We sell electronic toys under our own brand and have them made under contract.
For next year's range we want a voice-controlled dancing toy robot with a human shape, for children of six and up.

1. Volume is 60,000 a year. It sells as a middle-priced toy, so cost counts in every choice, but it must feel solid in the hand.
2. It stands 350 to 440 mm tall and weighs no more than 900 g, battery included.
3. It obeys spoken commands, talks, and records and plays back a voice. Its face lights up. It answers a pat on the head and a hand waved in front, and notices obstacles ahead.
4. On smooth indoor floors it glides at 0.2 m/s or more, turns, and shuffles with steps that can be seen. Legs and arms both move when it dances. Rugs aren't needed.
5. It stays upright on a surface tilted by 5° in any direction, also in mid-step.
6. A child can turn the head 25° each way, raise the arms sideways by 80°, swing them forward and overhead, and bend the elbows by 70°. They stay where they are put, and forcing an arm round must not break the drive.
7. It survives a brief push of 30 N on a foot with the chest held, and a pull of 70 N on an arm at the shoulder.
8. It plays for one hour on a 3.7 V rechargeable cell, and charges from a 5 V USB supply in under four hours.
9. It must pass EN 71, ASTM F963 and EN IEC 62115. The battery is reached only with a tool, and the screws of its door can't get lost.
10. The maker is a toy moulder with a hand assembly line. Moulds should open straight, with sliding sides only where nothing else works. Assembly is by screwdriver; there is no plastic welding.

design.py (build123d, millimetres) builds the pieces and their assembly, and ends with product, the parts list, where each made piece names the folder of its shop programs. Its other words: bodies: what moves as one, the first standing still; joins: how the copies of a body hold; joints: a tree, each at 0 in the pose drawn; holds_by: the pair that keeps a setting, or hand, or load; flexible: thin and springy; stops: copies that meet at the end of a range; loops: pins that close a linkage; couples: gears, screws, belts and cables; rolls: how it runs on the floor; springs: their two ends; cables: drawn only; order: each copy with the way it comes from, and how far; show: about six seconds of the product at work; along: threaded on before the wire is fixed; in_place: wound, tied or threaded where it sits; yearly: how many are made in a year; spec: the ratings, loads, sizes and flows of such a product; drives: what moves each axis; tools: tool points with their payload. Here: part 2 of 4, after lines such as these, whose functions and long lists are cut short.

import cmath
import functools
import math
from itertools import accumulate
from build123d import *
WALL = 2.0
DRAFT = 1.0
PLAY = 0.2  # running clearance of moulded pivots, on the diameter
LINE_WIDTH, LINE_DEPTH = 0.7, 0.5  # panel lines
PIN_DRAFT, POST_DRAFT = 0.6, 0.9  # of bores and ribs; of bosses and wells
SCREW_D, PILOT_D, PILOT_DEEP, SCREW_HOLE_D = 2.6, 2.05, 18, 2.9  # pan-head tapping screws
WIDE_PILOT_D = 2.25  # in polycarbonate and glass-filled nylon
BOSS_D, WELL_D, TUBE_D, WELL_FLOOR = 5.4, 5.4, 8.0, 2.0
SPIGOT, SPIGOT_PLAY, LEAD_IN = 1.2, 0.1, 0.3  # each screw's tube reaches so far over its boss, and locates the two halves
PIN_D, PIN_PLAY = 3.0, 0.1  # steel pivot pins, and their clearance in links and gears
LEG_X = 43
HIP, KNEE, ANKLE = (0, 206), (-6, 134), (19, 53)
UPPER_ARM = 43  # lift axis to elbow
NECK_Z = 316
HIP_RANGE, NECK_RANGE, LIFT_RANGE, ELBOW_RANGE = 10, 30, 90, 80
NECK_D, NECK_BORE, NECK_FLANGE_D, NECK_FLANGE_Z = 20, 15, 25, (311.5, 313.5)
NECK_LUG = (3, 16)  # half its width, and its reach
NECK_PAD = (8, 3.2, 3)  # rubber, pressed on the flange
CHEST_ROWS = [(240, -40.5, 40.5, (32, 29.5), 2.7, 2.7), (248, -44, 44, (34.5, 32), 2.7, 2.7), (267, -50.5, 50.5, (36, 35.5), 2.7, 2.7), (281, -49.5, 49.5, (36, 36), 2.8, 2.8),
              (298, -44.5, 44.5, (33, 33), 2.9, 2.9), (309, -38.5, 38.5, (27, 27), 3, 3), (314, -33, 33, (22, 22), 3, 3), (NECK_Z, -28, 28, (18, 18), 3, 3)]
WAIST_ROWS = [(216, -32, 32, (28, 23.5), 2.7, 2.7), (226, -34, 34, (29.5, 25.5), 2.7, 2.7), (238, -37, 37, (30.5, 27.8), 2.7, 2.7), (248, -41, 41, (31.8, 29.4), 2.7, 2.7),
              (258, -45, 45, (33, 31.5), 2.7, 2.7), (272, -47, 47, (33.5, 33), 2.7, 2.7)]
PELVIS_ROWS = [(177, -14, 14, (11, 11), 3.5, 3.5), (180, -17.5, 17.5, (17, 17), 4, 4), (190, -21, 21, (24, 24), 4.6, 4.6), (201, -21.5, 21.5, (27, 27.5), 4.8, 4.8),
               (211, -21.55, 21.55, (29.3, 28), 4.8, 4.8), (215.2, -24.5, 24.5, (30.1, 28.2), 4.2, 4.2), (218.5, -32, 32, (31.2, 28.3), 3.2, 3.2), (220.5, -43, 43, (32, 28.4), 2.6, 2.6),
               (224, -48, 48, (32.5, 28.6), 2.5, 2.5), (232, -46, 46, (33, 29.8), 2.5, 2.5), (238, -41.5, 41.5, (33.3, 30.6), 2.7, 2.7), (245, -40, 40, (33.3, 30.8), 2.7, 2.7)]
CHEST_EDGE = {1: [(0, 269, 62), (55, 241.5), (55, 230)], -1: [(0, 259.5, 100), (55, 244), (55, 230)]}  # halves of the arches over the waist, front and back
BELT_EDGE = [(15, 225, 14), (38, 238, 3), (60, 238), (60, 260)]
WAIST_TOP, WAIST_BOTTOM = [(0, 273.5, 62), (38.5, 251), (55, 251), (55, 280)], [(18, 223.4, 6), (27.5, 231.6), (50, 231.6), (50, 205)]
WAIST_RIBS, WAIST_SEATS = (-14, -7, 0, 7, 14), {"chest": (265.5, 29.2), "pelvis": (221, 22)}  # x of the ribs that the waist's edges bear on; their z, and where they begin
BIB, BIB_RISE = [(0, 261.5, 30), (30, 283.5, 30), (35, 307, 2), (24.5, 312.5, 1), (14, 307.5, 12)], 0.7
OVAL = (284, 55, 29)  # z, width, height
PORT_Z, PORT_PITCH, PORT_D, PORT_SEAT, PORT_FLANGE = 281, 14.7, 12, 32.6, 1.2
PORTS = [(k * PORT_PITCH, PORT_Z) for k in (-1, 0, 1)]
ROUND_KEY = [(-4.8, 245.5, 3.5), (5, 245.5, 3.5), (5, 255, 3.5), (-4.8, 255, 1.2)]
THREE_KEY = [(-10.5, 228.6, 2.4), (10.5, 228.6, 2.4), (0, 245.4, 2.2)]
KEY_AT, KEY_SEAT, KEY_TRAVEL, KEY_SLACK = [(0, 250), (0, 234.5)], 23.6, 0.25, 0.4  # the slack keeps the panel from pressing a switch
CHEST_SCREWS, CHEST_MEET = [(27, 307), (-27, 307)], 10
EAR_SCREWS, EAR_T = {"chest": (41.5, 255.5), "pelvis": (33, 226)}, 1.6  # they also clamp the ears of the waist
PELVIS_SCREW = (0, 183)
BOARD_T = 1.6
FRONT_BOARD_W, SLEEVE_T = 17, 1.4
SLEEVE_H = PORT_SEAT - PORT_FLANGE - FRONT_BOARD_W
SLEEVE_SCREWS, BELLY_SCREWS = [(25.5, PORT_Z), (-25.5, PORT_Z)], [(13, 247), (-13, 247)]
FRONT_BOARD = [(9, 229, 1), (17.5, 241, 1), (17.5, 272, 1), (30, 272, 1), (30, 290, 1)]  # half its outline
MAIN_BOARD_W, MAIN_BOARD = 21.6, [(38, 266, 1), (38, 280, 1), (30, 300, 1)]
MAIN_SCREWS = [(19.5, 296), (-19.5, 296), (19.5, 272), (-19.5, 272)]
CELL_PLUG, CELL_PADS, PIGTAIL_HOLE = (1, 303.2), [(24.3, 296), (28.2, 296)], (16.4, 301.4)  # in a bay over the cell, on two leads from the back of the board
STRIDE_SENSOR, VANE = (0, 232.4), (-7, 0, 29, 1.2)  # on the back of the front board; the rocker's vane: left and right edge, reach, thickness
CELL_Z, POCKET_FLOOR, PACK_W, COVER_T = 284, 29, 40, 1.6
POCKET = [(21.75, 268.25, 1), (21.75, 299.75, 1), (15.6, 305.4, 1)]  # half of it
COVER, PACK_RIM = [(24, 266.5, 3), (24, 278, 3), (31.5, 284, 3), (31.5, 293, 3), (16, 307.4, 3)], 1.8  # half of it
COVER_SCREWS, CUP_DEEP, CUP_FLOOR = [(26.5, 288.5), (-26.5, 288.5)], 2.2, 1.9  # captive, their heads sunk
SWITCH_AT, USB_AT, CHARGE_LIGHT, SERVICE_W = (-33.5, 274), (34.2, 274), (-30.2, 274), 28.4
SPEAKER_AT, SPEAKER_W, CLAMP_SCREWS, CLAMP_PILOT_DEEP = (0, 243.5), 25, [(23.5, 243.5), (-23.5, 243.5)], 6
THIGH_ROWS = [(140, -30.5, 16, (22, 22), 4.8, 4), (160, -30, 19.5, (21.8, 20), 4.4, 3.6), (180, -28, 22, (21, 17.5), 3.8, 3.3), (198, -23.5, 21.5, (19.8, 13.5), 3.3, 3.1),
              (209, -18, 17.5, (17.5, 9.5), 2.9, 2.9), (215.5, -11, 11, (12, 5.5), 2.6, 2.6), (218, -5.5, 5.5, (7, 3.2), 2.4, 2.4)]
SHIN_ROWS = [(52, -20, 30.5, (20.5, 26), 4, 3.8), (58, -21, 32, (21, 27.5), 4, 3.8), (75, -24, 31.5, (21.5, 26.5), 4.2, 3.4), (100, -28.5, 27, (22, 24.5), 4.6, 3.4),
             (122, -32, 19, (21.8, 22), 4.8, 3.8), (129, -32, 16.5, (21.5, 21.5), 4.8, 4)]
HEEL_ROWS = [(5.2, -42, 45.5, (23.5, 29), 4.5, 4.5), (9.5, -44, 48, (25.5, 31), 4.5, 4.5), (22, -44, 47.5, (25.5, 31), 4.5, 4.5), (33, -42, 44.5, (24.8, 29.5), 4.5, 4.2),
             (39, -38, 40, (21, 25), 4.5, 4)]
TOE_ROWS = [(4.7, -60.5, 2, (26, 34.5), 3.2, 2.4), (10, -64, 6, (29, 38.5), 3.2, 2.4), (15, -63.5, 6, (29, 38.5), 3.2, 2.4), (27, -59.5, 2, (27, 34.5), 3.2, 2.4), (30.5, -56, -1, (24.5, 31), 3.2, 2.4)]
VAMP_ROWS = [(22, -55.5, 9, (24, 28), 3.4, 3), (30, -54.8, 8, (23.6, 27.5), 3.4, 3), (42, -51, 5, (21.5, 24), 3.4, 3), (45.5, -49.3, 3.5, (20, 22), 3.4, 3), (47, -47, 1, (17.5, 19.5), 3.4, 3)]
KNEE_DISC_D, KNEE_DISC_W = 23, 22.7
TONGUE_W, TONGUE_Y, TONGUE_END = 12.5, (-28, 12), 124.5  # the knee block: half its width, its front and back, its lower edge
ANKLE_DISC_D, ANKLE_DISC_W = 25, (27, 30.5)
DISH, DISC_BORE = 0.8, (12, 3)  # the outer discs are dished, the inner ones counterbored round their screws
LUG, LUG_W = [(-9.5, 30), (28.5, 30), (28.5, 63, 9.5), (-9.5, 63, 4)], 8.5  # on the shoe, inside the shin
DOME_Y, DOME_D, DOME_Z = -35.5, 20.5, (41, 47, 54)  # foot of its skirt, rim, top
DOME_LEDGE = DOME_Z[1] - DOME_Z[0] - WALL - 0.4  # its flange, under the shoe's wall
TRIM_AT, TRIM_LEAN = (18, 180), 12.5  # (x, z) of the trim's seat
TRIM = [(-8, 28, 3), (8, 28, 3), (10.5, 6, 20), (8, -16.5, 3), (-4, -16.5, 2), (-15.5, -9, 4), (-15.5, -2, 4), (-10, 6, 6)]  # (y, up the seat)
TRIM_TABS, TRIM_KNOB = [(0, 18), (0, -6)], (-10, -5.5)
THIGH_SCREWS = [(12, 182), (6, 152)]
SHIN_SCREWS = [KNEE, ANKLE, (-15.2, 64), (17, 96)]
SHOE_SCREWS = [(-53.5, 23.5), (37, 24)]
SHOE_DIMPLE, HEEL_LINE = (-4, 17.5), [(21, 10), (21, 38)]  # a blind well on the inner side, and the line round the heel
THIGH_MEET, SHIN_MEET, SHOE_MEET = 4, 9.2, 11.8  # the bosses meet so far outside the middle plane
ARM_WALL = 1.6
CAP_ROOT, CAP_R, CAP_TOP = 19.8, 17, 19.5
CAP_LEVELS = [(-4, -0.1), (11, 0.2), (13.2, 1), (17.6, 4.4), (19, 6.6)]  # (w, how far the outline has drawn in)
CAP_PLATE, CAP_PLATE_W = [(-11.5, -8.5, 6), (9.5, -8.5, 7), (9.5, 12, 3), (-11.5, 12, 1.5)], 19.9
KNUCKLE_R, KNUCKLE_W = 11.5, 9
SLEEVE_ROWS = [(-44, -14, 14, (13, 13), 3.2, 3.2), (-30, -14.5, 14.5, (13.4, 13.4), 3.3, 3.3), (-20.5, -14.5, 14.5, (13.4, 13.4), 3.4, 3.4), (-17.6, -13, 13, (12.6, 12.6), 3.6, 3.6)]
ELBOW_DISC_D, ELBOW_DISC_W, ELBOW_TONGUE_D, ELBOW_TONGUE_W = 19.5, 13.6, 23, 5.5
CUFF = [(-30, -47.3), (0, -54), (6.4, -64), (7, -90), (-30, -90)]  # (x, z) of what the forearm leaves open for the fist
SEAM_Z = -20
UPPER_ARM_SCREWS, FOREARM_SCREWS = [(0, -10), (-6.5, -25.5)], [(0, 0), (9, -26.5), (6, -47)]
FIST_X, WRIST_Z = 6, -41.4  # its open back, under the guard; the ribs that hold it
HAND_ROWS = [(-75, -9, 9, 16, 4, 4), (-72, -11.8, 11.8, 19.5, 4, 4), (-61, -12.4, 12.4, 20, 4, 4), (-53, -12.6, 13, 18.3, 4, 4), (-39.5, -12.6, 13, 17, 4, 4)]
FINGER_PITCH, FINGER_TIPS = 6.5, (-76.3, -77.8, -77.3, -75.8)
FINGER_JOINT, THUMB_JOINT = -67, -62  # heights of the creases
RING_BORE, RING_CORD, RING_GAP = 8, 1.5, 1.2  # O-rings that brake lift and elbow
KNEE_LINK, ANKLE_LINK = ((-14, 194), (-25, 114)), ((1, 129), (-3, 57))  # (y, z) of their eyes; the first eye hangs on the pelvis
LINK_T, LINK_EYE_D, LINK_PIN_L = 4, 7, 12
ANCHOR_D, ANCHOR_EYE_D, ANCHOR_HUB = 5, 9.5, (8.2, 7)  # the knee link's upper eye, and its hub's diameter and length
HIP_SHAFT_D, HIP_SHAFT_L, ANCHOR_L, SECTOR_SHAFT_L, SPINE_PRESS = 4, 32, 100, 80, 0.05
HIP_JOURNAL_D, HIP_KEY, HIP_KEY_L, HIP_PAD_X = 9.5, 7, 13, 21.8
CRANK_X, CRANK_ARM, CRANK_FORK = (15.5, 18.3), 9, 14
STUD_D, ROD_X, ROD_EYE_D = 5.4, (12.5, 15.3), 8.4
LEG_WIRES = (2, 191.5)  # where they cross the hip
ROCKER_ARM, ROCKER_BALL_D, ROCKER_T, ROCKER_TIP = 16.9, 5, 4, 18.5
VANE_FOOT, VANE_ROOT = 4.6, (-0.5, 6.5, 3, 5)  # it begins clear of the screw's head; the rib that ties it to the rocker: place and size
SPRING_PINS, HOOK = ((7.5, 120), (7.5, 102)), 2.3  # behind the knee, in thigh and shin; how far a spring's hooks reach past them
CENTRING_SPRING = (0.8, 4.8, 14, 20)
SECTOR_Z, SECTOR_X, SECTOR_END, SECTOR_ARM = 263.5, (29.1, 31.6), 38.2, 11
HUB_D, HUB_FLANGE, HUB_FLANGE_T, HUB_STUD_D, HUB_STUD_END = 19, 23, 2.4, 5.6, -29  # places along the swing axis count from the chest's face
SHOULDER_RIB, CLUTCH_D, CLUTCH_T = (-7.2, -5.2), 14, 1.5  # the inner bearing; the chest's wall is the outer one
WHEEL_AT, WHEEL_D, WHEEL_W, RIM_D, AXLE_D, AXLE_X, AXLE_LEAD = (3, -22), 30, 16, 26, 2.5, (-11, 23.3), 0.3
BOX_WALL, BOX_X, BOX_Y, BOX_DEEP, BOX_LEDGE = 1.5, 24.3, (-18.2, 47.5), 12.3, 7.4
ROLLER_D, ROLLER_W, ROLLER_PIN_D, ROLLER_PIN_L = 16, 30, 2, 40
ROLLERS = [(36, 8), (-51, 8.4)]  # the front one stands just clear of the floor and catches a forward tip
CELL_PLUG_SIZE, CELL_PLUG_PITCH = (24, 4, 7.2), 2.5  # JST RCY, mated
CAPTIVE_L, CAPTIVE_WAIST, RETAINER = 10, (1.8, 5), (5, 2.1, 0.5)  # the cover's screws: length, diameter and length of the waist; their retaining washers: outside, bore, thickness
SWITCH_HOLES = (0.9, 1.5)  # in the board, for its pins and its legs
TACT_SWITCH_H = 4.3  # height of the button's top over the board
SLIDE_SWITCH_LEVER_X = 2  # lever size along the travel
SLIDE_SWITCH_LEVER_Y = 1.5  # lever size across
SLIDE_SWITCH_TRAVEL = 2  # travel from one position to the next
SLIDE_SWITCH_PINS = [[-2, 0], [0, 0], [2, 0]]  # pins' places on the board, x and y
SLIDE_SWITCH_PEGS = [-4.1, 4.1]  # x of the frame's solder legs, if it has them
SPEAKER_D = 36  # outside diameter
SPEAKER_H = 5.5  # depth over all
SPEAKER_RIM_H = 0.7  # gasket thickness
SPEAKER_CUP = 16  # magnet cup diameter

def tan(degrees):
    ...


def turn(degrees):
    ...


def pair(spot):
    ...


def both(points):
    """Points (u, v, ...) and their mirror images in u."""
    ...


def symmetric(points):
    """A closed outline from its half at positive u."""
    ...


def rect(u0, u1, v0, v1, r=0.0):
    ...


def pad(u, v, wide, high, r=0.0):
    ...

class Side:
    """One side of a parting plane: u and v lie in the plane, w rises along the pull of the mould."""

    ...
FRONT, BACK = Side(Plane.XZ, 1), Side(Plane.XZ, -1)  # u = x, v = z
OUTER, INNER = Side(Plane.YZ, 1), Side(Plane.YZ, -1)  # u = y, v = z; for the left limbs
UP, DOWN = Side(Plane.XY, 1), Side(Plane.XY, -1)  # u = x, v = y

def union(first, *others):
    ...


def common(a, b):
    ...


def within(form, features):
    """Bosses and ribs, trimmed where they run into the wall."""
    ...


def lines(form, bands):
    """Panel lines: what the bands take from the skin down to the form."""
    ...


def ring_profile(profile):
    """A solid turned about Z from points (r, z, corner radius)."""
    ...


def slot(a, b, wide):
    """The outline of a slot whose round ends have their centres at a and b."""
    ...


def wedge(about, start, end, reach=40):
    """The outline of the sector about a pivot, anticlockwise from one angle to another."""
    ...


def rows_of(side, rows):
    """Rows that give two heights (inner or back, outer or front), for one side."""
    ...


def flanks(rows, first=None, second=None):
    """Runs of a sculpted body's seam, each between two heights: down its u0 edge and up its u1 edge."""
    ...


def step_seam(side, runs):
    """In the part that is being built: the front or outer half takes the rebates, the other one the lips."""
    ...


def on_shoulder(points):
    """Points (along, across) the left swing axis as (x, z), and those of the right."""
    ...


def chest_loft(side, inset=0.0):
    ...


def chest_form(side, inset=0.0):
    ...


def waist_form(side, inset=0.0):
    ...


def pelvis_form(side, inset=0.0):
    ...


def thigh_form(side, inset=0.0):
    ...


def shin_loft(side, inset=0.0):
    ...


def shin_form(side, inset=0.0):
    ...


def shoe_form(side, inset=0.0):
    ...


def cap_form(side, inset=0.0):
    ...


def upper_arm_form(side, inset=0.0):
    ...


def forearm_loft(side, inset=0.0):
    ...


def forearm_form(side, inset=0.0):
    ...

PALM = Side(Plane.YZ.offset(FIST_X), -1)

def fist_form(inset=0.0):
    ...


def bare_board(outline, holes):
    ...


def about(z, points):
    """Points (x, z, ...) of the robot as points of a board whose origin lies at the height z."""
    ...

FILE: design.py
# ================================================================ torso
def chest_notches(side):
    hubs = [side.barrel(*ends, HUB_D + PLAY) for ends in on_shoulder([(SHOULDER_RIB[0] - 1, 0), (2, 0)])]
    saddles = [side.barrel((s * (SECTOR_END - 1), SECTOR_Z), (s * (SECTOR_SHAFT_L / 2 + 0.2), SECTOR_Z), PIN_D + 0.1) for s in (1, -1)]
    return [side.barrel((0, NECK_Z - 3.5), (0, NECK_Z + 2), NECK_D + PLAY), *hubs, *saddles]


def chest_ribs(side):
    """The inner bearings of the shoulder hubs, each tied to the wall at both ends, and the saddles of the sector shaft."""
    x, (t0, t1) = SECTOR_END + 1.7, SHOULDER_RIB
    box = [(t0, -13), (-0.8, -13), (-0.8, -11.6), (t1, -11.6), (t1, 11.6), (-0.8, 11.6), (-0.8, 13), (t0, 13)]
    walls = [side.rib(p) for p in on_shoulder(box)]
    saddles = [side.rib(pad(s * x, SECTOR_Z + 0.4, 2.6, 8)) for s in (1, -1)] + [side.rib(pad(s * x, SECTOR_Z - 3, 2.4, 6), EAR_T) for s in (1, -1)]
    return walls + saddles


def waist_edges(side, inset=0.0):
    return [side.prism(symmetric(edge), -1, 45, -DRAFT, inset) for edge in (WAIST_TOP, WAIST_BOTTOM)]


def waist_seats(side, shell):
    """Ribs in chest or pelvis on which an edge of the waist bears, so that a push on the legs doesn't bend its ears."""
    (z, w), room = WAIST_SEATS[shell], waist_edges(side, 0.03)[shell == "pelvis"]
    return [common(side.rib(pad(x, z, 1.2, 8), w), room) for x in WAIST_RIBS]


def chest_half(side, raised=()):
    with BuildPart() as shell:
        add(chest_form(side))
        if raised:
            add(list(raised))
        add(chest_form(side, WALL), mode=Mode.SUBTRACT)
        add(side.below(), mode=Mode.SUBTRACT)
        add(side.prism(symmetric(CHEST_EDGE[side.sign]), -1, 45, -DRAFT), mode=Mode.SUBTRACT)
        step_seam(side, flanks(CHEST_ROWS, (247, 270), (247, 270)))
    return shell.part


def port_holes():
    return [FRONT.post(p, PORT_D + 0.15, PORT_SEAT - 0.01, 45, -DRAFT) for p in PORTS]


def make_chest_front():
    z, wide, high = OVAL
    bib = common(FRONT.prism(symmetric(BIB), 8, 45), chest_loft(FRONT, -BIB_RISE))
    bosses = [*(FRONT.boss(p, CHEST_MEET) for p in CHEST_SCREWS), *(FRONT.boss(p, EAR_T) for p in both([EAR_SCREWS["chest"]])), *(FRONT.boss(p, FRONT_BOARD_W + SLEEVE_T) for p in SLEEVE_SCREWS)]
    port_seat = FRONT.rib(pad(0, PORT_Z, 2 * PORT_PITCH + 15, 15, 7.4), PORT_SEAT)
    pad_seat = [FRONT.rib(rect(x - 0.8, x + 0.8, NECK_FLANGE_Z[0] - 0.6, NECK_Z), NECK_FLANGE_D / 2 + NECK_PAD[2] - 0.5) for x in (2.2, -2.2)]
    oval = [(wide / 2 * math.cos(math.radians(a)), z - 3 + (high / 2 + 3) * math.sin(math.radians(a))) for a in range(12, 169, 26)]
    seams = [FRONT.band([(s * x, v) for x, v in curve], w0=7) for s in (1, -1) for curve in ([(28.5, 279.6), (36, 273.5), (42, 270), (48.5, 269)], [(41, 269.2), (37.5, 265), (38, 258), (42, 251.5)])]
    collar = [FRONT.band([(s * 15.2, 307), (s * 11, 302.5)], w0=15) for s in (1, -1)]
    marks = [FRONT.prism([(s * 21, 298.5, 0.3), (s * 27, 299.2, 0.3), (s * 25, 294, 0.3)], 20, 45, -DRAFT) for s in (1, -1)]
    with BuildPart() as shell:
        add(chest_half(FRONT, [bib]))
        add(within(chest_form(FRONT, WALL / 2), [*bosses, *chest_ribs(FRONT), *waist_seats(FRONT, "chest"), port_seat, *pad_seat]))
        add(chest_notches(FRONT), mode=Mode.SUBTRACT)
        add([FRONT.post(p, PORT_D + 2, PORT_SEAT, PORT_SEAT - 3, -DRAFT) for p in PORTS], mode=Mode.SUBTRACT)
        add(port_holes(), mode=Mode.SUBTRACT)
        add(lines(chest_loft(FRONT, LINE_DEPTH - BIB_RISE), [FRONT.band(oval, w0=20), *marks, *collar]), mode=Mode.SUBTRACT)
        add(lines(chest_loft(FRONT, LINE_DEPTH), seams), mode=Mode.SUBTRACT)
    return shell.part


def service_recess(spot):
    return pad(*spot, 8.8, 12, 2)  # a USB Micro-B plug's grip is 10.6 x 8.5


def back_recesses(grow=0.0):
    """What is sunk into the back: the pocket of the cell and its plug, the cover's seat with its cups, and the recesses of switch and charging socket."""
    cups = PACK_W - CUP_DEEP - CUP_FLOOR
    sunk = [(symmetric(POCKET), POCKET_FLOOR, 0), (symmetric(COVER), PACK_W - COVER_T, 0.15), (slot(*COVER_SCREWS, TUBE_D), cups, 0.2), *((service_recess(p), SERVICE_W, 0) for p in (SWITCH_AT, USB_AT))]
    pilots = [BACK.post(p, PILOT_D + grow, cups + 1, PACK_W - CUP_DEEP - CAPTIVE_L - 0.3 - grow) for p in COVER_SCREWS]
    pilots += [BACK.post(p, SCREW_HOLE_D + grow, cups + 1, PACK_W - CUP_DEEP - CAPTIVE_WAIST[1] - grow) for p in COVER_SCREWS]  # round the waists
    return [*(BACK.prism(outline, floor - grow, 45, -DRAFT, -grow - play) for outline, floor, play in sunk), *pilots]


def make_chest_back():
    stop, cups, ears = (complex(*NECK_LUG) * turn(-NECK_RANGE)).real, PACK_W - CUP_DEEP - CUP_FLOOR, both([EAR_SCREWS["chest"]])
    tubes = [*(BACK.tube(p, EAR_T, spigot=0) for p in ears), *(BACK.tube(p, -CHEST_MEET) for p in CHEST_SCREWS)]
    pocket = BACK.prism(symmetric(POCKET), POCKET_FLOOR - 1.4, 45, -PIN_DRAFT, -2.3)
    ledges = [BACK.prism(symmetric(COVER), PACK_W - COVER_T - 1.6, 45, -PIN_DRAFT, -1), BACK.rib(pad(0, COVER_SCREWS[0][1], 2 * COVER[2][0] + 1.6, TUBE_D + 3.4, 3), cups - 1.4)]
    posts = [BACK.rib(pad(x - math.copysign(0.8, x), z, BOSS_D + 1.6, BOSS_D, 1.5), PACK_W - CUP_DEEP - CAPTIVE_L - 1.6) for x, z in COVER_SCREWS]
    service = [BACK.prism(service_recess(p), SERVICE_W - 1.6, 45, -PIN_DRAFT, -1.5) for p in (SWITCH_AT, USB_AT)]
    stops = [BACK.rib(rect(s * stop, s * (stop + 2), NECK_FLANGE_Z[0] - 0.5, NECK_Z), 11.5) for s in (1, -1)]
    windows = [pad(*SWITCH_AT, SLIDE_SWITCH_LEVER_Y + 1, SLIDE_SWITCH_LEVER_X + SLIDE_SWITCH_TRAVEL + 1, 0.4), pad(*USB_AT, 3.6, 8.6, 0.8), pad(*CHARGE_LIGHT, 1.4, 1.4, 0.6)]
    with BuildPart() as shell:
        add(chest_half(BACK))
        add(within(chest_form(BACK, WALL / 2), [*tubes, *chest_ribs(BACK), *waist_seats(BACK, "chest"), pocket, *ledges, *posts, *service, *stops, *(BACK.boss(p, MAIN_BOARD_W) for p in MAIN_SCREWS)]))
        add(chest_notches(BACK), mode=Mode.SUBTRACT)
        add(BACK.stubs(CHEST_SCREWS, CHEST_MEET))
        add([*(BACK.well(p, -CHEST_MEET) for p in CHEST_SCREWS), *(BACK.well(p, EAR_T, 0) for p in ears)], mode=Mode.SUBTRACT)
        add(union(*back_recesses()), mode=Mode.SUBTRACT)
        add([*(BACK.prism(window, SERVICE_W - 2, SERVICE_W + 1, -DRAFT) for window in windows), BACK.post(PIGTAIL_HOLE, 3.6, POCKET_FLOOR - 1.6, POCKET_FLOOR + 0.1, -DRAFT)], mode=Mode.SUBTRACT)
    return shell.part


def cover_cups():
    return [BACK.post(p, WELL_D, PACK_W - CUP_DEEP, PACK_W + 1, -DRAFT) for p in COVER_SCREWS]


def make_cell_cover():
    """Each screw lies in a cup, and stays there by a washer on its waist."""
    seat, foot = PACK_W - COVER_T, PACK_W - CUP_DEEP - CUP_FLOOR
    with BuildPart() as cover:
        add(BACK.stack(symmetric(COVER), [(seat, 0), (PACK_W - 0.4, 0.03), (PACK_W, 0.4)]))
        add([BACK.post(p, TUBE_D, seat, foot, DRAFT) for p in COVER_SCREWS])
        ribs = [(CELL_PLUG[1] - CELL_PLUG_SIZE[1] / 2 - 0.75, seat - 5), (CELL_PLUG[1], POCKET_FLOOR + CELL_PLUG_SIZE[2] + 0.2)]  # beside the plug and over it
        add([BACK.prism(pad(CELL_PLUG[0], z, 18, 1.2), seat, end, DRAFT) for z, end in ribs])  # they keep the plug in its bay
        add([*cover_cups(), *(BACK.post(p, SCREW_HOLE_D, foot, PACK_W, 0) for p in COVER_SCREWS)], mode=Mode.SUBTRACT)
        add([BACK.post(p, RETAINER[0] + 0.3, foot + RETAINER[2] + 0.1, foot - 1, 0) for p in COVER_SCREWS], mode=Mode.SUBTRACT)
    return cover.part


def waist_half(side):
    """The dark band; its four ears lie between the screw bosses of chest and pelvis."""
    (x1, z1), (x0, z0), top, bottom = EAR_SCREWS["chest"], EAR_SCREWS["pelvis"], WAIST_TOP[1][1], WAIST_BOTTOM[1][1]
    ears = [[(x1 - 3.6, top - 1), (x1 + 0.2, top - 1), (x1 + 3, z1 - 1, 2), (x1 + 3, z1 + 3, 2.8), (x1 - 3, z1 + 3, 2.8)],
            [(x0 - 3, bottom + 1), (x0 + 1.6, bottom + 1), (x0 + 3, z0 + 1, 2), (x0 + 3, z0 - 2.8, 2.6), (x0 - 3, z0 - 2.8, 2.6)]]
    roots = [rect(x1 - 4.2, 50, top - 2, top + 2), rect(x0 - 3.6, 50, bottom - 2, bottom + 2)]
    flip = lambda outlines: [[(s * p[0], *p[1:]) for p in outline] for outline in outlines for s in (1, -1)]
    with BuildPart() as shell:
        add(waist_form(side))
        add(waist_form(side, WALL), mode=Mode.SUBTRACT)
        add(side.below(), mode=Mode.SUBTRACT)
        add(within(waist_form(side, WALL / 2), [side.rib(root) for root in flip(roots)]))
        add(waist_edges(side), mode=Mode.SUBTRACT)
        step_seam(side, flanks(WAIST_ROWS, (234, 249), (234, 249)))
        add([side.prism(ear, 0, EAR_T) for ear in flip(ears)])
        add([side.post(p, SCREW_HOLE_D, -1, EAR_T + 0.2, 0) for p in both(EAR_SCREWS.values())], mode=Mode.SUBTRACT)
    return shell.part


def key_holes():
    return [FRONT.prism(key, KEY_SEAT - 1, 45, -PIN_DRAFT, -0.2) for key in (ROUND_KEY, THREE_KEY)]


def make_belly_panel():
    guides = [FRONT.prism(key, KEY_SEAT, 45, -PIN_DRAFT, -1.5) for key in (ROUND_KEY, THREE_KEY)]
    arch = [(-16, 226), (-15.6, 240), (-12, 252), (-6, 257), (0, 258), (6, 257), (12, 252), (15.6, 240), (16, 226)]
    with BuildPart() as shell:
        add(waist_half(FRONT))
        add(within(waist_form(FRONT, WALL / 2), [*guides, *(FRONT.boss(p, FRONT_BOARD_W) for p in BELLY_SCREWS)]))
        add(key_holes(), mode=Mode.SUBTRACT)
        add(lines(waist_form(FRONT, LINE_DEPTH), [FRONT.band(arch, w0=15)]), mode=Mode.SUBTRACT)
    return shell.part


def belly_key(outline, spot):
    """A hollow key that follows the belly, with a flange behind the panel and a stem on its switch."""
    with BuildPart() as key:
        add(common(FRONT.prism(outline, KEY_SEAT - KEY_SLACK - 0.5, 45, PIN_DRAFT), waist_form(FRONT, -0.4)))
        add(FRONT.prism(outline, KEY_SEAT - KEY_SLACK, KEY_SEAT - KEY_SLACK - 1, 0, -0.7))
        add(common(FRONT.prism(outline, KEY_SEAT - KEY_SLACK - 1.5, 45, PIN_DRAFT, 1.3), waist_form(FRONT, WALL / 2)), mode=Mode.SUBTRACT)
        add(common(FRONT.post(spot, 2.6, FRONT_BOARD_W + TACT_SWITCH_H, 45, -PIN_DRAFT), waist_form(FRONT, LINE_DEPTH)))
    return key.part


def make_round_key():
    with BuildPart() as key:
        add(belly_key(ROUND_KEY, KEY_AT[0]))
        eye = FRONT.post(KEY_AT[0], 5.6, 20, 45, -DRAFT).cut(FRONT.post(KEY_AT[0], 3.8, 19, 46, DRAFT))
        add(lines(waist_form(FRONT), [eye]), mode=Mode.SUBTRACT)
    return key.part


def make_triangle_key():
    with BuildPart() as key:
        add(belly_key(THREE_KEY, KEY_AT[1]))
        groove = FRONT.prism(THREE_KEY, 20, 45, -PIN_DRAFT, 2.2).cut(FRONT.prism(THREE_KEY, 19, 46, PIN_DRAFT, 2.9))
        add(lines(waist_form(FRONT), [groove]), mode=Mode.SUBTRACT)
    return key.part


def grille():
    """Sound slots in front of the speaker."""
    x, z = SPEAKER_AT
    return [BACK.prism(pad(x, z + 3.6 * k, wide, 1.8, 0.8), SPEAKER_W + 1, 45, -DRAFT) for k, wide in zip(range(-3, 3), (18, 25, 28, 29, 28, 25))]


def make_waist_back():
    seat = BACK.post(SPEAKER_AT, SPEAKER_D + 2.8, SPEAKER_W - 1.2, 45, -DRAFT).cut(BACK.post(SPEAKER_AT, SPEAKER_D + 0.3, SPEAKER_W, 20, 0), BACK.post(SPEAKER_AT, SPEAKER_D - 2.4, 20, 46, DRAFT))
    with BuildPart() as shell:
        add(waist_half(BACK))
        add(within(waist_form(BACK, WALL / 2), [seat, *(BACK.boss(p, SPEAKER_W - SPEAKER_H) for p in CLAMP_SCREWS)]))
        add([BACK.pilot(p, SPEAKER_W - SPEAKER_H, CLAMP_PILOT_DEEP) for p in CLAMP_SCREWS], mode=Mode.SUBTRACT)
        add(grille(), mode=Mode.SUBTRACT)
    return shell.part


def magnet_room():
    return UP.prism(pad(0, 0, SPEAKER_CUP + 2, 8), -0.3, 1, 0)


def make_speaker_clamp():
    """A bar across the speaker, with two feet on its rim."""
    with BuildPart() as clamp:
        add(DOWN.prism(slot(*about(SPEAKER_AT[1], CLAMP_SCREWS), 7), 0, 1.6))
        add(magnet_room(), mode=Mode.SUBTRACT)
        add([UP.prism(pad(s * (SPEAKER_D / 2 - 1.2), 0, 1.6, 5), -0.5, SPEAKER_H - SPEAKER_RIM_H - 0.5, PIN_DRAFT) for s in (1, -1)])
        with Locations(*about(SPEAKER_AT[1], CLAMP_SCREWS)):
            Hole(SCREW_HOLE_D / 2)
    return clamp.part


def pelvis_notches(side):
    """The hip bearings; in front the slots that carry the anchor rod, behind those of the motor wires."""
    (y, z), reach = KNEE_LINK[0], HIP_PAD_X + 2
    ways = [(s * (CRANK_X[1] - 3), s * reach) for s in (1, -1)]
    if side is FRONT:
        r, flare = (ANCHOR_D + PIN_PLAY) / 2, tan(PIN_DRAFT) * (3 - y)
        slots = [OUTER.prism([(y - r, z - r, r - 0.02), (3, z - r - flare), (3, z + r + flare), (y - r, z + r, r - 0.02)], *way, 0) for way in ways]
    else:
        slots = [OUTER.prism(slot((-3, LEG_WIRES[1]), LEG_WIRES, 4), *way, 0) for way in ways]
    return [*(side.barrel((a, HIP[1]), (b, HIP[1]), HIP_JOURNAL_D + PLAY) for a, b in ways), *slots]


def pelvis_half(side, raised=()):
    with BuildPart() as shell:
        add(pelvis_form(side))
        if raised:
            add(list(raised))
        add(pelvis_form(side, WALL), mode=Mode.SUBTRACT)
        add(side.below(), mode=Mode.SUBTRACT)
        add(side.prism(symmetric(BELT_EDGE), -1, 45, -DRAFT), mode=Mode.SUBTRACT)
        add(pelvis_notches(side), mode=Mode.SUBTRACT)
        step_seam(side, flanks(PELVIS_ROWS, (225, 237), (225, 237)))
    return shell.part


def make_pelvis_front():
    shield = symmetric([(16.5, 203, 1.5), (17.5, 211.5, 2), (31, 229, 1), (27, 235)])
    plates = common(union(FRONT.prism(shield, 12, 45), FRONT.prism(symmetric([(6, 179.5, 1), (8, 192, 1)]), 8, 45)), pelvis_form(FRONT, -0.9))
    buckle = FRONT.prism(symmetric([(11.5, 213.5, 1.5), (18, 222, 1)]), 20, 45, -DRAFT)
    seams = [FRONT.band([(s * x, z) for x, z in curve], w0=9) for s in (1, -1) for curve in ([(16.5, 201.5), (16, 192), (13.5, 184), (11, 180.5)], [(31.5, 227.6), (37, 229.4), (44.5, 228.5)])]
    centre, rocker = (0, HIP[1]), CRANK_FORK - ROCKER_T / 2
    shoulder = [FRONT.post(centre, STUD_D + 2, rocker + ROCKER_T + 0.1, 45, -POST_DRAFT), FRONT.rib(pad(0, HIP[1] + 1.5, 1.4, 13), rocker + ROCKER_T + 1)]
    stud = FRONT.post(centre, STUD_D, rocker + ROCKER_T + 0.5, rocker - 0.2).fuse(*shoulder).cut(FRONT.pilot(centre, rocker - 0.2))
    with BuildPart() as shell:
        add(pelvis_half(FRONT, [plates]))
        add(within(pelvis_form(FRONT, WALL / 2), [FRONT.boss(PELVIS_SCREW), *(FRONT.boss(p, EAR_T) for p in both([EAR_SCREWS["pelvis"]])), *waist_seats(FRONT, "pelvis"), stud]))
        add(lines(pelvis_form(FRONT, -0.3), [buckle]), mode=Mode.SUBTRACT)
        add(lines(pelvis_form(FRONT, LINE_DEPTH), seams), mode=Mode.SUBTRACT)
    return shell.part


def make_pelvis_back():
    with BuildPart() as shell:
        add(pelvis_half(BACK))
        add(within(pelvis_form(BACK, WALL / 2), [BACK.tube(PELVIS_SCREW), *(BACK.tube(p, EAR_T, spigot=0) for p in both([EAR_SCREWS["pelvis"]])), *waist_seats(BACK, "pelvis")]))
        add([BACK.well(PELVIS_SCREW), *(BACK.well(p, EAR_T, 0) for p in both([EAR_SCREWS["pelvis"]]))], mode=Mode.SUBTRACT)
    return shell.part


def make_sensor_window():
    """Black to the eye, clear to infrared: a rim round a small lens."""
    r = PORT_D / 2
    with BuildPart() as window:
        add(ring_profile([(r - 1.3, -PORT_FLANGE), (r + 0.9, -PORT_FLANGE), (r + 0.9, 0), (r, 0), (r - 0.06, 3.5, 0.4), (r - 1.4, 3.5, 0.3), (r - 2.4, 2.2), (2.6, 2.2), (1.6, 3, 2), (0, 3.1),
                          (0, 1.5), (2.2, 1), (r - 1.4, 1)]))
    return window.part


def make_sensor_sleeve():
    """Three tubes that keep the emitters' light from the receiver."""
    high, ports = SLEEVE_H, about(PORT_Z, PORTS)
    with BuildPart() as sleeve:
        add(UP.prism(slot(*about(PORT_Z, SLEEVE_SCREWS), 14), 0, SLEEVE_T))
        add([UP.post(p, PORT_D + 0.6, 0.5, high) for p in ports])
        add([UP.post(p, PORT_D - 2.2, -1, high + 1) for p in ports], mode=Mode.SUBTRACT)
        with Locations(*about(PORT_Z, SLEEVE_SCREWS)):
            Hole(SCREW_HOLE_D / 2)
    return sleeve.part


def make_front_board():
    return bare_board(about(PORT_Z, symmetric(FRONT_BOARD)), about(PORT_Z, SLEEVE_SCREWS + BELLY_SCREWS))


def make_main_board():
    x, y = about(CELL_Z, [SWITCH_AT])[0]
    with BuildPart() as board:
        add(bare_board(about(CELL_Z, symmetric(MAIN_BOARD)), about(CELL_Z, MAIN_SCREWS)))
        for d, places in zip(SWITCH_HOLES, ([pin[0] for pin in SLIDE_SWITCH_PINS], SLIDE_SWITCH_PEGS)):
            with Locations(*((x, y + along, BOARD_T) for along in places)):
                Hole(d / 2, BOARD_T)
    return board.part


def make_neck_pad():
    with BuildPart() as brake:
        Box(*NECK_PAD, align=(Align.CENTER, Align.CENTER, Align.MIN))
    return brake.part


# ================================================================ legs: the left pieces; the right ones are their mirror images
def fastening(side, spots, meet=0.0):
    """Screws go in from the inner side: wells there, bosses in the outer half."""
    return [side.boss(p, meet) if side is OUTER else side.tube(p, -meet) for p in spots]


def wells(spots, meet=0.0):
    return [INNER.well(p, -meet) for p in spots]


def pivot_post(side, spot):
    """A screw post that a joint turns on."""
    return side.pivot(spot, SHIN_MEET).cut(side.pilot(spot, SHIN_MEET)) if side is OUTER else side.tube(spot, -SHIN_MEET)


def pivot_hole(side, spot, w, meet=0.0):
    run = max(abs(at - side.sign * (meet + SPIGOT)) for at in (w, w - WALL))
    return side.post(spot, TUBE_D + 2 * tan(POST_DRAFT) * run + PLAY, w - WALL - 1, w + 1, 0)


def link_socket(side, spot, *ribs):
    return side.socket(spot, PIN_D, LINK_T / 2 + 0.2, LINK_PIN_L / 2, ribs=ribs)


def spring_socket(side, spot, top=45.0):
    return side.socket(spot, PIN_D, CENTRING_SPRING[1] / 2 + 0.3, LINK_PIN_L / 2, top)


def spring_lobe():
    """The outline of what each cheek of the knee block sends down to the spring's pin."""
    return slot((SPRING_PINS[0][0] - 4, TONGUE_END), SPRING_PINS[0], 7.4)


def anchor_stops():
    """Where the anchor rod lies in a thigh that has swung right back, and right forward."""
    arm = complex(*KNEE_LINK[0]) - complex(*HIP)
    return [pair(complex(*HIP) + arm * turn(s * (math.degrees(0.3 / abs(arm)) - HIP_RANGE))) for s in (1, -1)]


TRIM_SEAT = Side(Plane((TRIM_AT[0], 0, TRIM_AT[1]), (0, 1, 0), (math.cos(math.radians(TRIM_LEAN)), 0, math.sin(math.radians(TRIM_LEAN)))), 1)


def hip_socket():
    """The square seat of the hip crank, and the hole of its screw."""
    floor = LEG_X - HIP_PAD_X - HIP_KEY_L
    return INNER.prism(pad(*HIP, HIP_KEY, HIP_KEY, 1.5), floor, 30, -PIN_DRAFT, -0.03).fuse(INNER.post(HIP, SCREW_HOLE_D, floor - WELL_FLOOR - 0.01, floor + 1, 0))


def thigh_half(side, outside):
    guide = side.rib(pad(KNEE_LINK[0][0] + 1, 181, 14, 1.4), LINK_T / 2 + 0.3)  # keeps the knee link in the middle
    with BuildPart() as shell:
        add(thigh_form(side))
        add(outside)
        add(thigh_form(side, WALL), mode=Mode.SUBTRACT)
        add(side.below(), mode=Mode.SUBTRACT)
        add(side.prism(rect(-50, 50, 100, TONGUE_END), -1, 30, -DRAFT), mode=Mode.SUBTRACT)  # the links leave here
        hub = [] if side is OUTER else [side.post(HIP, 12, LEG_X - HIP_PAD_X - HIP_KEY_L - WELL_FLOOR, 30, -POST_DRAFT), side.rib(pad(*HIP, 50, 1.4), 7), side.rib(pad(HIP[0], HIP[1] + 9, 1.4, 14), 7.5)]
        add(within(thigh_form(side, WALL / 2), [*fastening(side, THIGH_SCREWS, THIGH_MEET), link_socket(side, ANKLE_LINK[0]), guide, *hub]))
        add([side.prism(spring_lobe(), TONGUE_W - WALL, TONGUE_W), spring_socket(side, SPRING_PINS[0], TONGUE_W - WALL / 2)])
        add(pivot_hole(side, KNEE, TONGUE_W, SHIN_MEET), mode=Mode.SUBTRACT)
        step_seam(side, flanks(THIGH_ROWS, (142, 204), (142, 204)))
    return shell.part


@functools.cache
def make_left_thigh_outer():
    lean = math.cos(math.radians(TRIM_LEAN))
    seat = OUTER.prism([(y, TRIM_AT[1] + v * lean, *r) for y, v, *r in TRIM], 4, 30, DRAFT, 1.6).cut(TRIM_SEAT.prism(pad(0, 0, 90, 120), 0, 30, 0))
    spot, d, w = anchor_stops()[1], ANCHOR_HUB[0] + 1, LINK_T / 2 + 0.3
    cradle = common(OUTER.post(spot, d + 2.4, w, 30, -PIN_DRAFT).cut(OUTER.post(spot, d, w - 1, 31)), OUTER.rib(wedge(spot, 225, 380), w - 1))
    with BuildPart() as shell:
        add(thigh_half(OUTER, seat))
        add(within(thigh_form(OUTER, WALL / 2), [cradle]))  # until the leg is hung, its spring draws the knee link's eye into this, in line with the slot's end
        add([OUTER.prism(pad(y, TRIM_AT[1] + v * lean - 0.3, 1.7, 6.4), 5, 30, -0.1) for y, v in TRIM_TABS], mode=Mode.SUBTRACT)
    return shell.part


@functools.cache
def make_left_thigh_inner():
    with BuildPart() as shell:
        add(thigh_half(INNER, INNER.post(HIP, 12, 8, LEG_X - HIP_PAD_X, DRAFT)))
        add(INNER.stubs(THIGH_SCREWS, THIGH_MEET))
        add([hip_socket(), *wells(THIGH_SCREWS, THIGH_MEET)], mode=Mode.SUBTRACT)
        add([INNER.prism(slot(*anchor_stops(), ANCHOR_D + 0.5), 10, 30, -PIN_DRAFT), INNER.post(LEG_WIRES, 8.5, 14, 30, -DRAFT)], mode=Mode.SUBTRACT)  # the slot's ends stop the hip
    return shell.part


@functools.cache
def make_left_trim():
    ridge = [(-6, 25.5, 2), (1, 25.5, 2), (1, -1, 2), (-6, 3, 2)]
    with BuildPart() as trim:
        add(UP.stack(TRIM, [(0, 0), (1.7, 0.1), (2.8, 1.1)]))
        add(UP.stack(ridge, [(2, -0.4), (4, 0.8)]))
        add(ring_profile([(0, 2), (4, 2), (3.4, 4.3, 1.8), (0, 4.4)]).moved(Pos(*TRIM_KNOB)))
        add([UP.prism(pad(y, v, 1.6, 5), 1, -2.2, 0) for y, v in TRIM_TABS])
        add([UP.post(TRIM_KNOB, 4.4, -1, 2.4, 3), UP.prism(pad(-3.4, 13, 2.6, 20, 1), -1, 2, 3)], mode=Mode.SUBTRACT)  # cored from behind
    return trim.part


def shin_notches(side):
    return [side.prism(rect(TONGUE_Y[0] - 0.9, TONGUE_Y[1] + 0.9, 119, 150), -1, TONGUE_W + 0.25), side.prism(rect(LUG[0][0] - 1.4, 36, 36, 57), -1, LUG_W + 0.25)]


def disc_ring(side, spot, w, d):
    """The ring round the middle of a joint's disc."""
    return side.post(spot, d + 1, w - 0.6, w + 1, -8).cut(side.post(spot, d - 1, w - 0.7, w + 2, 8))

def shin_half(side):
    y, z = KNEE_LINK[1]
    sockets = [link_socket(side, KNEE_LINK[1], side.rib(rect(y - 9, y, z - 0.8, z + 0.8), LINK_T / 2 + 0.6)), spring_socket(side, SPRING_PINS[1])]  # the link's is tied to the front wall
    with BuildPart() as shell:
        add(shin_form(side))
        add(shin_form(side, WALL), mode=Mode.SUBTRACT)
        add(side.below(), mode=Mode.SUBTRACT)
        add(shin_notches(side), mode=Mode.SUBTRACT)
        add(within(shin_form(side, WALL / 2), [*(pivot_post(side, p) for p in SHIN_SCREWS[:2]), *fastening(side, SHIN_SCREWS[2:], SHIN_MEET), *sockets]))
        step_seam(side, flanks(SHIN_ROWS, (75, 111), (68, 118)))
    return shell.part


@functools.cache
def make_left_shin_outer():
    scallops = [[(4, 95), (-7, 100.5), (-15, 98), (-16, 91), (-6, 86.5)], [(14, 77.5), (0, 76.5), (-11, 72.5), (-15, 66.5), (-9, 63)], [(6, 112), (9, 92), (12, 80)]]
    discs = [(KNEE, KNEE_DISC_W, 15), (ANKLE, ANKLE_DISC_W[1], 16)]
    with BuildPart() as shell:
        add(shin_half(OUTER))
        add(lines(shin_loft(OUTER, LINE_DEPTH), [OUTER.band(curve, 1.0, 10) for curve in scallops]), mode=Mode.SUBTRACT)
        add([OUTER.post(spot, d - 3, w - DISH, w + 0.2, -60) for spot, w, d in discs], mode=Mode.SUBTRACT)
    return shell.part


@functools.cache
def make_left_shin_inner():
    with BuildPart() as shell:
        add(shin_half(INNER))
        add(INNER.stubs(SHIN_SCREWS, SHIN_MEET))
        add(wells(SHIN_SCREWS, SHIN_MEET), mode=Mode.SUBTRACT)
    return shell.part


def shoe_notches(side):
    """Windows in the sole for gearbox and rollers, the dome's seat, and the way in for link and wires."""
    x, y = side.sign * WHEEL_AT[0], WHEEL_AT[1]
    box = side.prism(rect(y + BOX_Y[0] + 4.1, y + BOX_Y[1] - 3.3, 0, 9), -1, BOX_X + 0.1 + x)
    rollers = [side.prism(pad(p[0], 4.5, ROLLER_D + 1.4, 9), -1, ROLLER_W / 2 + 0.3 + x) for p in ROLLERS]
    return [box, *rollers, side.barrel((DOME_Y, DOME_Z[1] - 3), (DOME_Y, DOME_Z[1] + 2), DOME_D + 0.3), side.prism(rect(-7, 10.5, 59, 68), -1, LUG_W - WALL - 0.2)]


def shoe_half(side):
    x, lid = side.sign * WHEEL_AT[0], WHEEL_D / 2 + BOX_DEEP
    axles = [side.socket(p, ROLLER_PIN_D, ROLLER_W / 2 + 0.3 + x, ROLLER_PIN_L / 2 + x) for p in ROLLERS]
    holders = [side.rib(rect(y - 0.7, y + 0.7, lid + 0.2, 50), 14.5) for y in (-31, -2)]  # the gearbox bears on these
    shelf = side.rib(pad(DOME_Y + 0.5, DOME_Z[0] - 1, 9, 1.4))
    with BuildPart() as shell:
        add(shoe_form(side))
        add(shoe_form(side, WALL), mode=Mode.SUBTRACT)
        add(side.below(), mode=Mode.SUBTRACT)
        add(shoe_notches(side), mode=Mode.SUBTRACT)
        add(within(shoe_form(side, WALL / 2), [*fastening(side, SHOE_SCREWS, SHOE_MEET), link_socket(side, ANKLE_LINK[1]), *axles, *holders, shelf]))
        add([pivot_hole(side, ANKLE, LUG_W, SHIN_MEET), side.post(ROLLERS[0], ROLLER_PIN_D + 0.07, ROLLER_PIN_L / 2 + x + 0.05, 0, -PIN_DRAFT)], mode=Mode.SUBTRACT)
        add(lines(side.limb(rows_of(side, HEEL_ROWS), LINE_DEPTH, 3), [side.band(HEEL_LINE, w0=15)]), mode=Mode.SUBTRACT)
        step_seam(side, flanks(HEEL_ROWS, None, (13, 35)) + flanks(TOE_ROWS, (13, 27)) + flanks(VAMP_ROWS, (33, 43)))
    return shell.part


@functools.cache
def make_left_shoe_outer():
    return shoe_half(OUTER)


@functools.cache
def make_left_shoe_inner():
    floor = HEEL_ROWS[1][3][0] - 1.5
    with BuildPart() as shell:
        add(shoe_half(INNER))
        add(within(shoe_form(INNER, WALL / 2), [INNER.post(SHOE_DIMPLE, TUBE_D, floor - 1.5, 40, -POST_DRAFT)]))
        add(INNER.stubs(SHOE_SCREWS, SHOE_MEET))
        add(wells(SHOE_SCREWS, SHOE_MEET), mode=Mode.SUBTRACT)
        add(INNER.post(SHOE_DIMPLE, WELL_D, floor, 40, -DRAFT), mode=Mode.SUBTRACT)
    return shell.part


def make_dome():
    r, rim, top = DOME_D / 2, DOME_Z[1] - DOME_Z[0], DOME_Z[2] - DOME_Z[0]
    ledge = DOME_LEDGE
    with BuildPart() as dome:
        with BuildSketch(Plane.XZ):
            with BuildLine():
                Polyline((r - 1.7, rim), (r - 1.5, 0), (r - 0.05, 0), (r, ledge - 1.2), (r + 1.1, ledge - 1.2), (r + 1.1, ledge), (r, ledge), (r - 0.06, rim + 0.6))
                TangentArc((0, top), (r - 0.06, rim + 0.6), tangent=(1, 0))
                Line((0, top), (0, top - 1.6))
                TangentArc((0, top - 1.6), (r - 1.7, rim), tangent=(1, 0))
            make_face()
        revolve(axis=Axis.Z)
    return dome.part


def link(length, thick, eye_d, hole_d, wide):
    """A flat link along x with an eye at each end."""
    with BuildPart() as bar:
        with BuildSketch(Plane.XY.offset(-thick / 2)):
            Rectangle(length, wide, align=(Align.MIN, Align.CENTER))
            with Locations((0, 0), (length, 0)):
                Circle(eye_d / 2)
                Circle(hole_d / 2, mode=Mode.SUBTRACT)
        extrude(amount=thick)
    return bar.part


def span(ends):
    return abs(complex(*ends[1]) - complex(*ends[0]))


def make_knee_link():
    """Broad, against buckling, and cranked round the front of the knee block. The upper eye has a hub with a funnel at each end."""
    length, (hub, long) = span(KNEE_LINK), ANCHOR_HUB
    shank = [(0, -3.8), (38, -2.6, 60), (length - 19, 1.2, 30), (length - 8, 2.8, 4), (length - 2, -1.8), (length + 1.5, 2.5), (length - 4, 10.4, 9), (length - 22, 8.6, 30), (0, 3.8)]
    with BuildPart() as bar:
        add(UP.prism(shank, -LINK_T / 2, LINK_T / 2, 0))
        add([UP.post(spot, d, -LINK_T / 2, LINK_T / 2, 0) for spot, d in (((0, 0), ANCHOR_EYE_D), ((length, 0), LINK_EYE_D))])
        add([side.post((0, 0), hub, LINK_T / 2, long / 2, DRAFT) for side in (UP, DOWN)])
        add([UP.post(spot, d + PIN_PLAY, -long, long, 0) for spot, d in (((0, 0), ANCHOR_D), ((length, 0), PIN_D))], mode=Mode.SUBTRACT)
        add([side.lead_in((0, 0), ANCHOR_D + PIN_PLAY, long / 2, -1, 0.8) for side in (UP, DOWN)], mode=Mode.SUBTRACT)
    return bar.part


def make_ankle_link():
    return link(span(ANKLE_LINK), LINK_T, LINK_EYE_D, PIN_D + PIN_PLAY, 5)


# ================================================================ arms: the left pieces; the right ones are their mirror images
def cap_notches(side):
    """The hub's seat, and the slot in which the arm lifts; its two ends are the stops."""
    r = KNUCKLE_R + 0.1
    return [side.barrel((-CAP_ROOT - 2, 0), (-CAP_ROOT + WALL + 0.6, 0), HUB_D + 0.1), side.prism([(-r, r, r), (-r, -30), (30, -30), (30, r)], -1, KNUCKLE_W + 0.4, PIN_DRAFT)]


def cap_half(side, post):
    x, half = -CAP_ROOT + WALL + 3.5, HUB_FLANGE / 2
    pocket = [side.rib(pad(x, 0, 1.3, 2 * half + 3.4)), *(side.rib(rect(-CAP_ROOT + 0.5, x, s * (half + 0.25), s * (half + 1.55))) for s in (1, -1))]  # keys the hub's flange
    with BuildPart() as shell:
        add(cap_form(side))
        add(side.stack(CAP_PLATE, [(CAP_LEVELS[-1][0] - 1.2, -1.2), (CAP_PLATE_W, 0.4)]))
        add(cap_form(side, WALL), mode=Mode.SUBTRACT)
        add(side.below(), mode=Mode.SUBTRACT)
        add(cap_notches(side), mode=Mode.SUBTRACT)
        add(within(cap_form(side, WALL / 2), [*post, *pocket]))
        add(side.prism(CAP_PLATE, CAP_PLATE_W - 0.5, CAP_PLATE_W + 0.5, -30, 2.6), mode=Mode.SUBTRACT)
    return shell.part


@functools.cache
def make_left_cap_front():
    return cap_half(FRONT, [union(FRONT.pivot((0, 0)), *FRONT.cross((0, 0), 13, KNUCKLE_W + 0.03)).cut(FRONT.pilot((0, 0)))])


@functools.cache
def make_left_cap_back():
    with BuildPart() as shell:
        add(cap_half(BACK, [BACK.tube((0, 0)), BACK.post((0, 0), 11.6, KNUCKLE_W + RING_GAP, 30, -POST_DRAFT)]))
        add(BACK.well((0, 0)), mode=Mode.SUBTRACT)
    return shell.part


def knuckle_bore(side):
    return side.barrel((-KNUCKLE_W - 1, 0), (KNUCKLE_W + 1, 0), TUBE_D + 2 * tan(POST_DRAFT) * (KNUCKLE_W + SPIGOT) + PLAY)


def upper_arm_half(side):
    with BuildPart() as shell:
        add(upper_arm_form(side))
        add(upper_arm_form(side, ARM_WALL), mode=Mode.SUBTRACT)
        add(side.below(), mode=Mode.SUBTRACT)
        add(within(upper_arm_form(side, ARM_WALL / 2), fastening(side, UPPER_ARM_SCREWS)))
        add([knuckle_bore(side), pivot_hole(side, (0, -UPPER_ARM), ELBOW_TONGUE_W)], mode=Mode.SUBTRACT)
        if side is OUTER:
            add(lines(side.limb(rows_of(side, SLEEVE_ROWS), LINE_DEPTH, 3), [side.band([(-10.5, -21), (-10.5, -28)], w0=6)]), mode=Mode.SUBTRACT)
    return shell.part


@functools.cache
def make_left_upper_arm_outer():
    return upper_arm_half(OUTER)


@functools.cache
def make_left_upper_arm_inner():
    with BuildPart() as shell:
        add(upper_arm_half(INNER))
        add(wells(UPPER_ARM_SCREWS), mode=Mode.SUBTRACT)
    return shell.part


def elbow_notch(side):
    return side.post((0, 0), ELBOW_TONGUE_D + 0.9, -1, ELBOW_TONGUE_W + 0.4, DRAFT)


def cuff():
    return FRONT.prism(CUFF, -24, 24, 0)


def forearm_half(side, inside, marks):
    with BuildPart() as shell:
        add(forearm_form(side))
        add(forearm_form(side, ARM_WALL), mode=Mode.SUBTRACT)
        add(side.below(), mode=Mode.SUBTRACT)
        add([elbow_notch(side), cuff()], mode=Mode.SUBTRACT)
        add(within(forearm_form(side, ARM_WALL / 2), [*inside, *fastening(side, FOREARM_SCREWS[1:])]))
        add(lines(forearm_loft(side, LINE_DEPTH), [side.band([(-25, SEAM_Z), (25, SEAM_Z)]), *marks]), mode=Mode.SUBTRACT)
        add(disc_ring(side, (0, 0), ELBOW_DISC_W, 10.5), mode=Mode.SUBTRACT)
    return shell.part


@functools.cache
def make_left_forearm_outer():
    z = WRIST_Z
    post = union(OUTER.pivot((0, 0)), *OUTER.cross((0, 0), 12, ELBOW_TONGUE_W + 0.03)).cut(OUTER.pilot((0, 0)))
    cradle = [OUTER.rib(pad(0, z, 40, 1.2), FIST_X + 0.1), *(OUTER.rib(rect(a, b, z - 0.6, z + 0.6)) for a, b in ((-20, HAND_ROWS[-1][1] - 0.3), (HAND_ROWS[-1][2] + 0.3, 20)))]  # holds the wrist
    guard = OUTER.band([(-8, -23), (-10, -40), (-9.5, -58), (-5, -69), (0, -71), (5, -69), (9.5, -58), (10, -40), (8, -23)], w0=9)
    return forearm_half(OUTER, [post, *cradle], [guard, OUTER.band([(-15, -47), (-15, -52)], 1.0, 8)])


@functools.cache
def make_left_forearm_inner():
    keeper = INNER.rib(pad(0, WRIST_Z, 40, 1.2), HAND_ROWS[-1][3] - FIST_X + 0.4)  # shuts the wrist in
    with BuildPart() as shell:
        add(forearm_half(INNER, [INNER.tube((0, 0)), INNER.post((0, 0), 11.6, ELBOW_TONGUE_W + RING_GAP, 30, -POST_DRAFT), keeper], []))
        add(wells(FOREARM_SCREWS), mode=Mode.SUBTRACT)
    return shell.part


@functools.cache
def make_left_fist():
    fingers = []
    for k, tip in enumerate(FINGER_TIPS):
        y, half, high = (k - 1.5) * FINGER_PITCH, FINGER_PITCH / 2 + 0.45, 21.8 - 0.4 * abs(k - 1.3)
        rows = [(tip, y - 1.9, y + 1.9, high - 5.5), (tip + 2.2, y - half + 0.2, y + half - 0.2, high - 2.2), (tip + 7, y - half, y + half, high), (-63, y - half, y + half, high + 0.3), (-60.5 - 0.3 * k, y - half + 0.8, y + half - 0.8, high - 1)]
        fingers.append(PALM.limb([(*row, 3, 3) for row in rows], step=2.2, sunk=0.3 + 0.1 * k))
    with BuildPart() as fist:
        add(fist_form())
        for finger in fingers:
            add(finger)
        add([PALM.band([(-10, FINGER_JOINT), (14, FINGER_JOINT)], w0=20.9), PALM.band([(-15, THUMB_JOINT), (-4, THUMB_JOINT)], w0=26.2)], mode=Mode.SUBTRACT)
        add(fist_form(ARM_WALL), mode=Mode.SUBTRACT)
        add(PALM.below(), mode=Mode.SUBTRACT)
        add(PALM.post(FOREARM_SCREWS[2], TUBE_D + 0.4, 8, 30, -POST_DRAFT), mode=Mode.SUBTRACT)  # the wrist hangs on this screw's post
    return fist.part


def mirrored(left):
    with BuildPart() as right:
        add(left.mirror(Plane.YZ))
    return right.part


def make_right_thigh_outer():
    return mirrored(make_left_thigh_outer())


def make_right_thigh_inner():
    return mirrored(make_left_thigh_inner())


def make_right_trim():
    return mirrored(make_left_trim())


def make_right_shin_outer():
    return mirrored(make_left_shin_outer())


def make_right_shin_inner():
    return mirrored(make_left_shin_inner())


def make_right_shoe_outer():
    return mirrored(make_left_shoe_outer())


def make_right_shoe_inner():
    return mirrored(make_left_shoe_inner())


def make_right_cap_front():
    return mirrored(make_left_cap_front())


def make_right_cap_back():
    return mirrored(make_left_cap_back())


def make_right_upper_arm_outer():
    return mirrored(make_left_upper_arm_outer())


def make_right_upper_arm_inner():
    return mirrored(make_left_upper_arm_inner())


def make_right_forearm_outer():
    return mirrored(make_left_forearm_outer())


def make_right_forearm_inner():
    return mirrored(make_left_forearm_inner())


def make_right_fist():
    return mirrored(make_left_fist())


# ================================================================ linkage in the torso
SPINE_SEATS = [(HIP, HIP_SHAFT_D, 8, 4.8), (KNEE_LINK[0], ANCHOR_D, 9, 14), ((0, SECTOR_Z), PIN_D, 7.4, CRANK_X[0] - 0.2)]  # place, shaft, boss, half its length


def make_spine():
    """The frame between the hips and the chest: a ribbed plate with the reamed seats of three steel shafts."""
    plate = [(-19, 189, 4.8), (-6, 189, 4), (5, 202, 4), (5, SECTOR_Z + 5, 4.5), (-5.5, SECTOR_Z + 5, 4.5), (-5.5, 202.5, 2), (-10, 199, 2), (-19, 199, 4.8)]
    with BuildPart() as spine:
        for side in (OUTER, INNER):
            add(side.prism(plate, 0, 4).cut(side.prism(plate, 1.1, 5, -DRAFT, 1.6)))
            add([side.post(spot, boss, 0, half) for spot, _, boss, half in SPINE_SEATS])
            add([side.prism(pad(0, z, 9, 1.4), 0, 3.6) for z in (220, 235, 250)])
        for spot, d, _, half in SPINE_SEATS:
            lead_ins = [side.post(spot, d - SPINE_PRESS, half - 0.4, half + 0.1, -45) for side in (OUTER, INNER)]
            add([OUTER.post(spot, d - SPINE_PRESS, -half, half, 0), *lead_ins], mode=Mode.SUBTRACT)
    return spine.part


def make_hip_crank():
    """Along z from the robot's middle: hub on the hip shaft, plate with rod pin and fork, journal, and the square key in the thigh."""
    x0, x1 = CRANK_X
    plate = [(-CRANK_FORK - 2.6, -6, 1.2), (0, -6.4, 20), (CRANK_ARM + 3.6, -3.6, 3), (CRANK_ARM + 3.6, 3.6, 3), (0, 6.4, 20), (-CRANK_FORK - 2.6, 6, 1.2)]
    with BuildPart() as crank:
        add(UP.prism(plate, x0, x1, 0))
        add([UP.post((0, 0), 8.6, x0, 5), UP.post((CRANK_ARM, 0), STUD_D, x0, ROD_X[0] - 0.2, 0), UP.post((0, 0), 11.4, x1, x1 + 0.9, 0), UP.post((0, 0), HIP_JOURNAL_D, x1, HIP_PAD_X)])
        add(UP.prism(pad(0, 0, HIP_KEY, HIP_KEY, 1.5), HIP_PAD_X + HIP_KEY_L, HIP_PAD_X - 0.5, -PIN_DRAFT))
        add(UP.prism(slot((-CRANK_FORK - 5, 0), (-CRANK_FORK + 1, 0), ROCKER_BALL_D + 0.25), x0 - 1, x1 + 1, 0), mode=Mode.SUBTRACT)
        add(UP.prism([(-CRANK_FORK, -2.4), (-CRANK_FORK, 2.4), (-CRANK_FORK - 4, 3.5), (-CRANK_FORK - 4, -3.5)], x0 - 1, x1 + 1, 0), mode=Mode.SUBTRACT)  # lead-in
        add(UP.post((0, 0), HIP_SHAFT_D + 0.15, HIP_SHAFT_L / 2 + 1.5, 4, -PIN_DRAFT), mode=Mode.SUBTRACT)
        add([DOWN.pilot((0, 0), -HIP_PAD_X - HIP_KEY_L, HIP_KEY_L + 2.5, WIDE_PILOT_D), UP.pilot((CRANK_ARM, 0), ROD_X[0] - 0.2, d=WIDE_PILOT_D)], mode=Mode.SUBTRACT)
        add(UP.lead_in((0, 0), HIP_SHAFT_D + 0.4, 5, 1, 0.6), mode=Mode.SUBTRACT)
    return crank.part


def vane_outline():
    left, right, reach, _ = VANE
    return [(-3, VANE_FOOT), (3, VANE_FOOT), (right, reach - 8), (right, reach, 0.5), (left, reach, 1), (left, reach - 6, 2)]
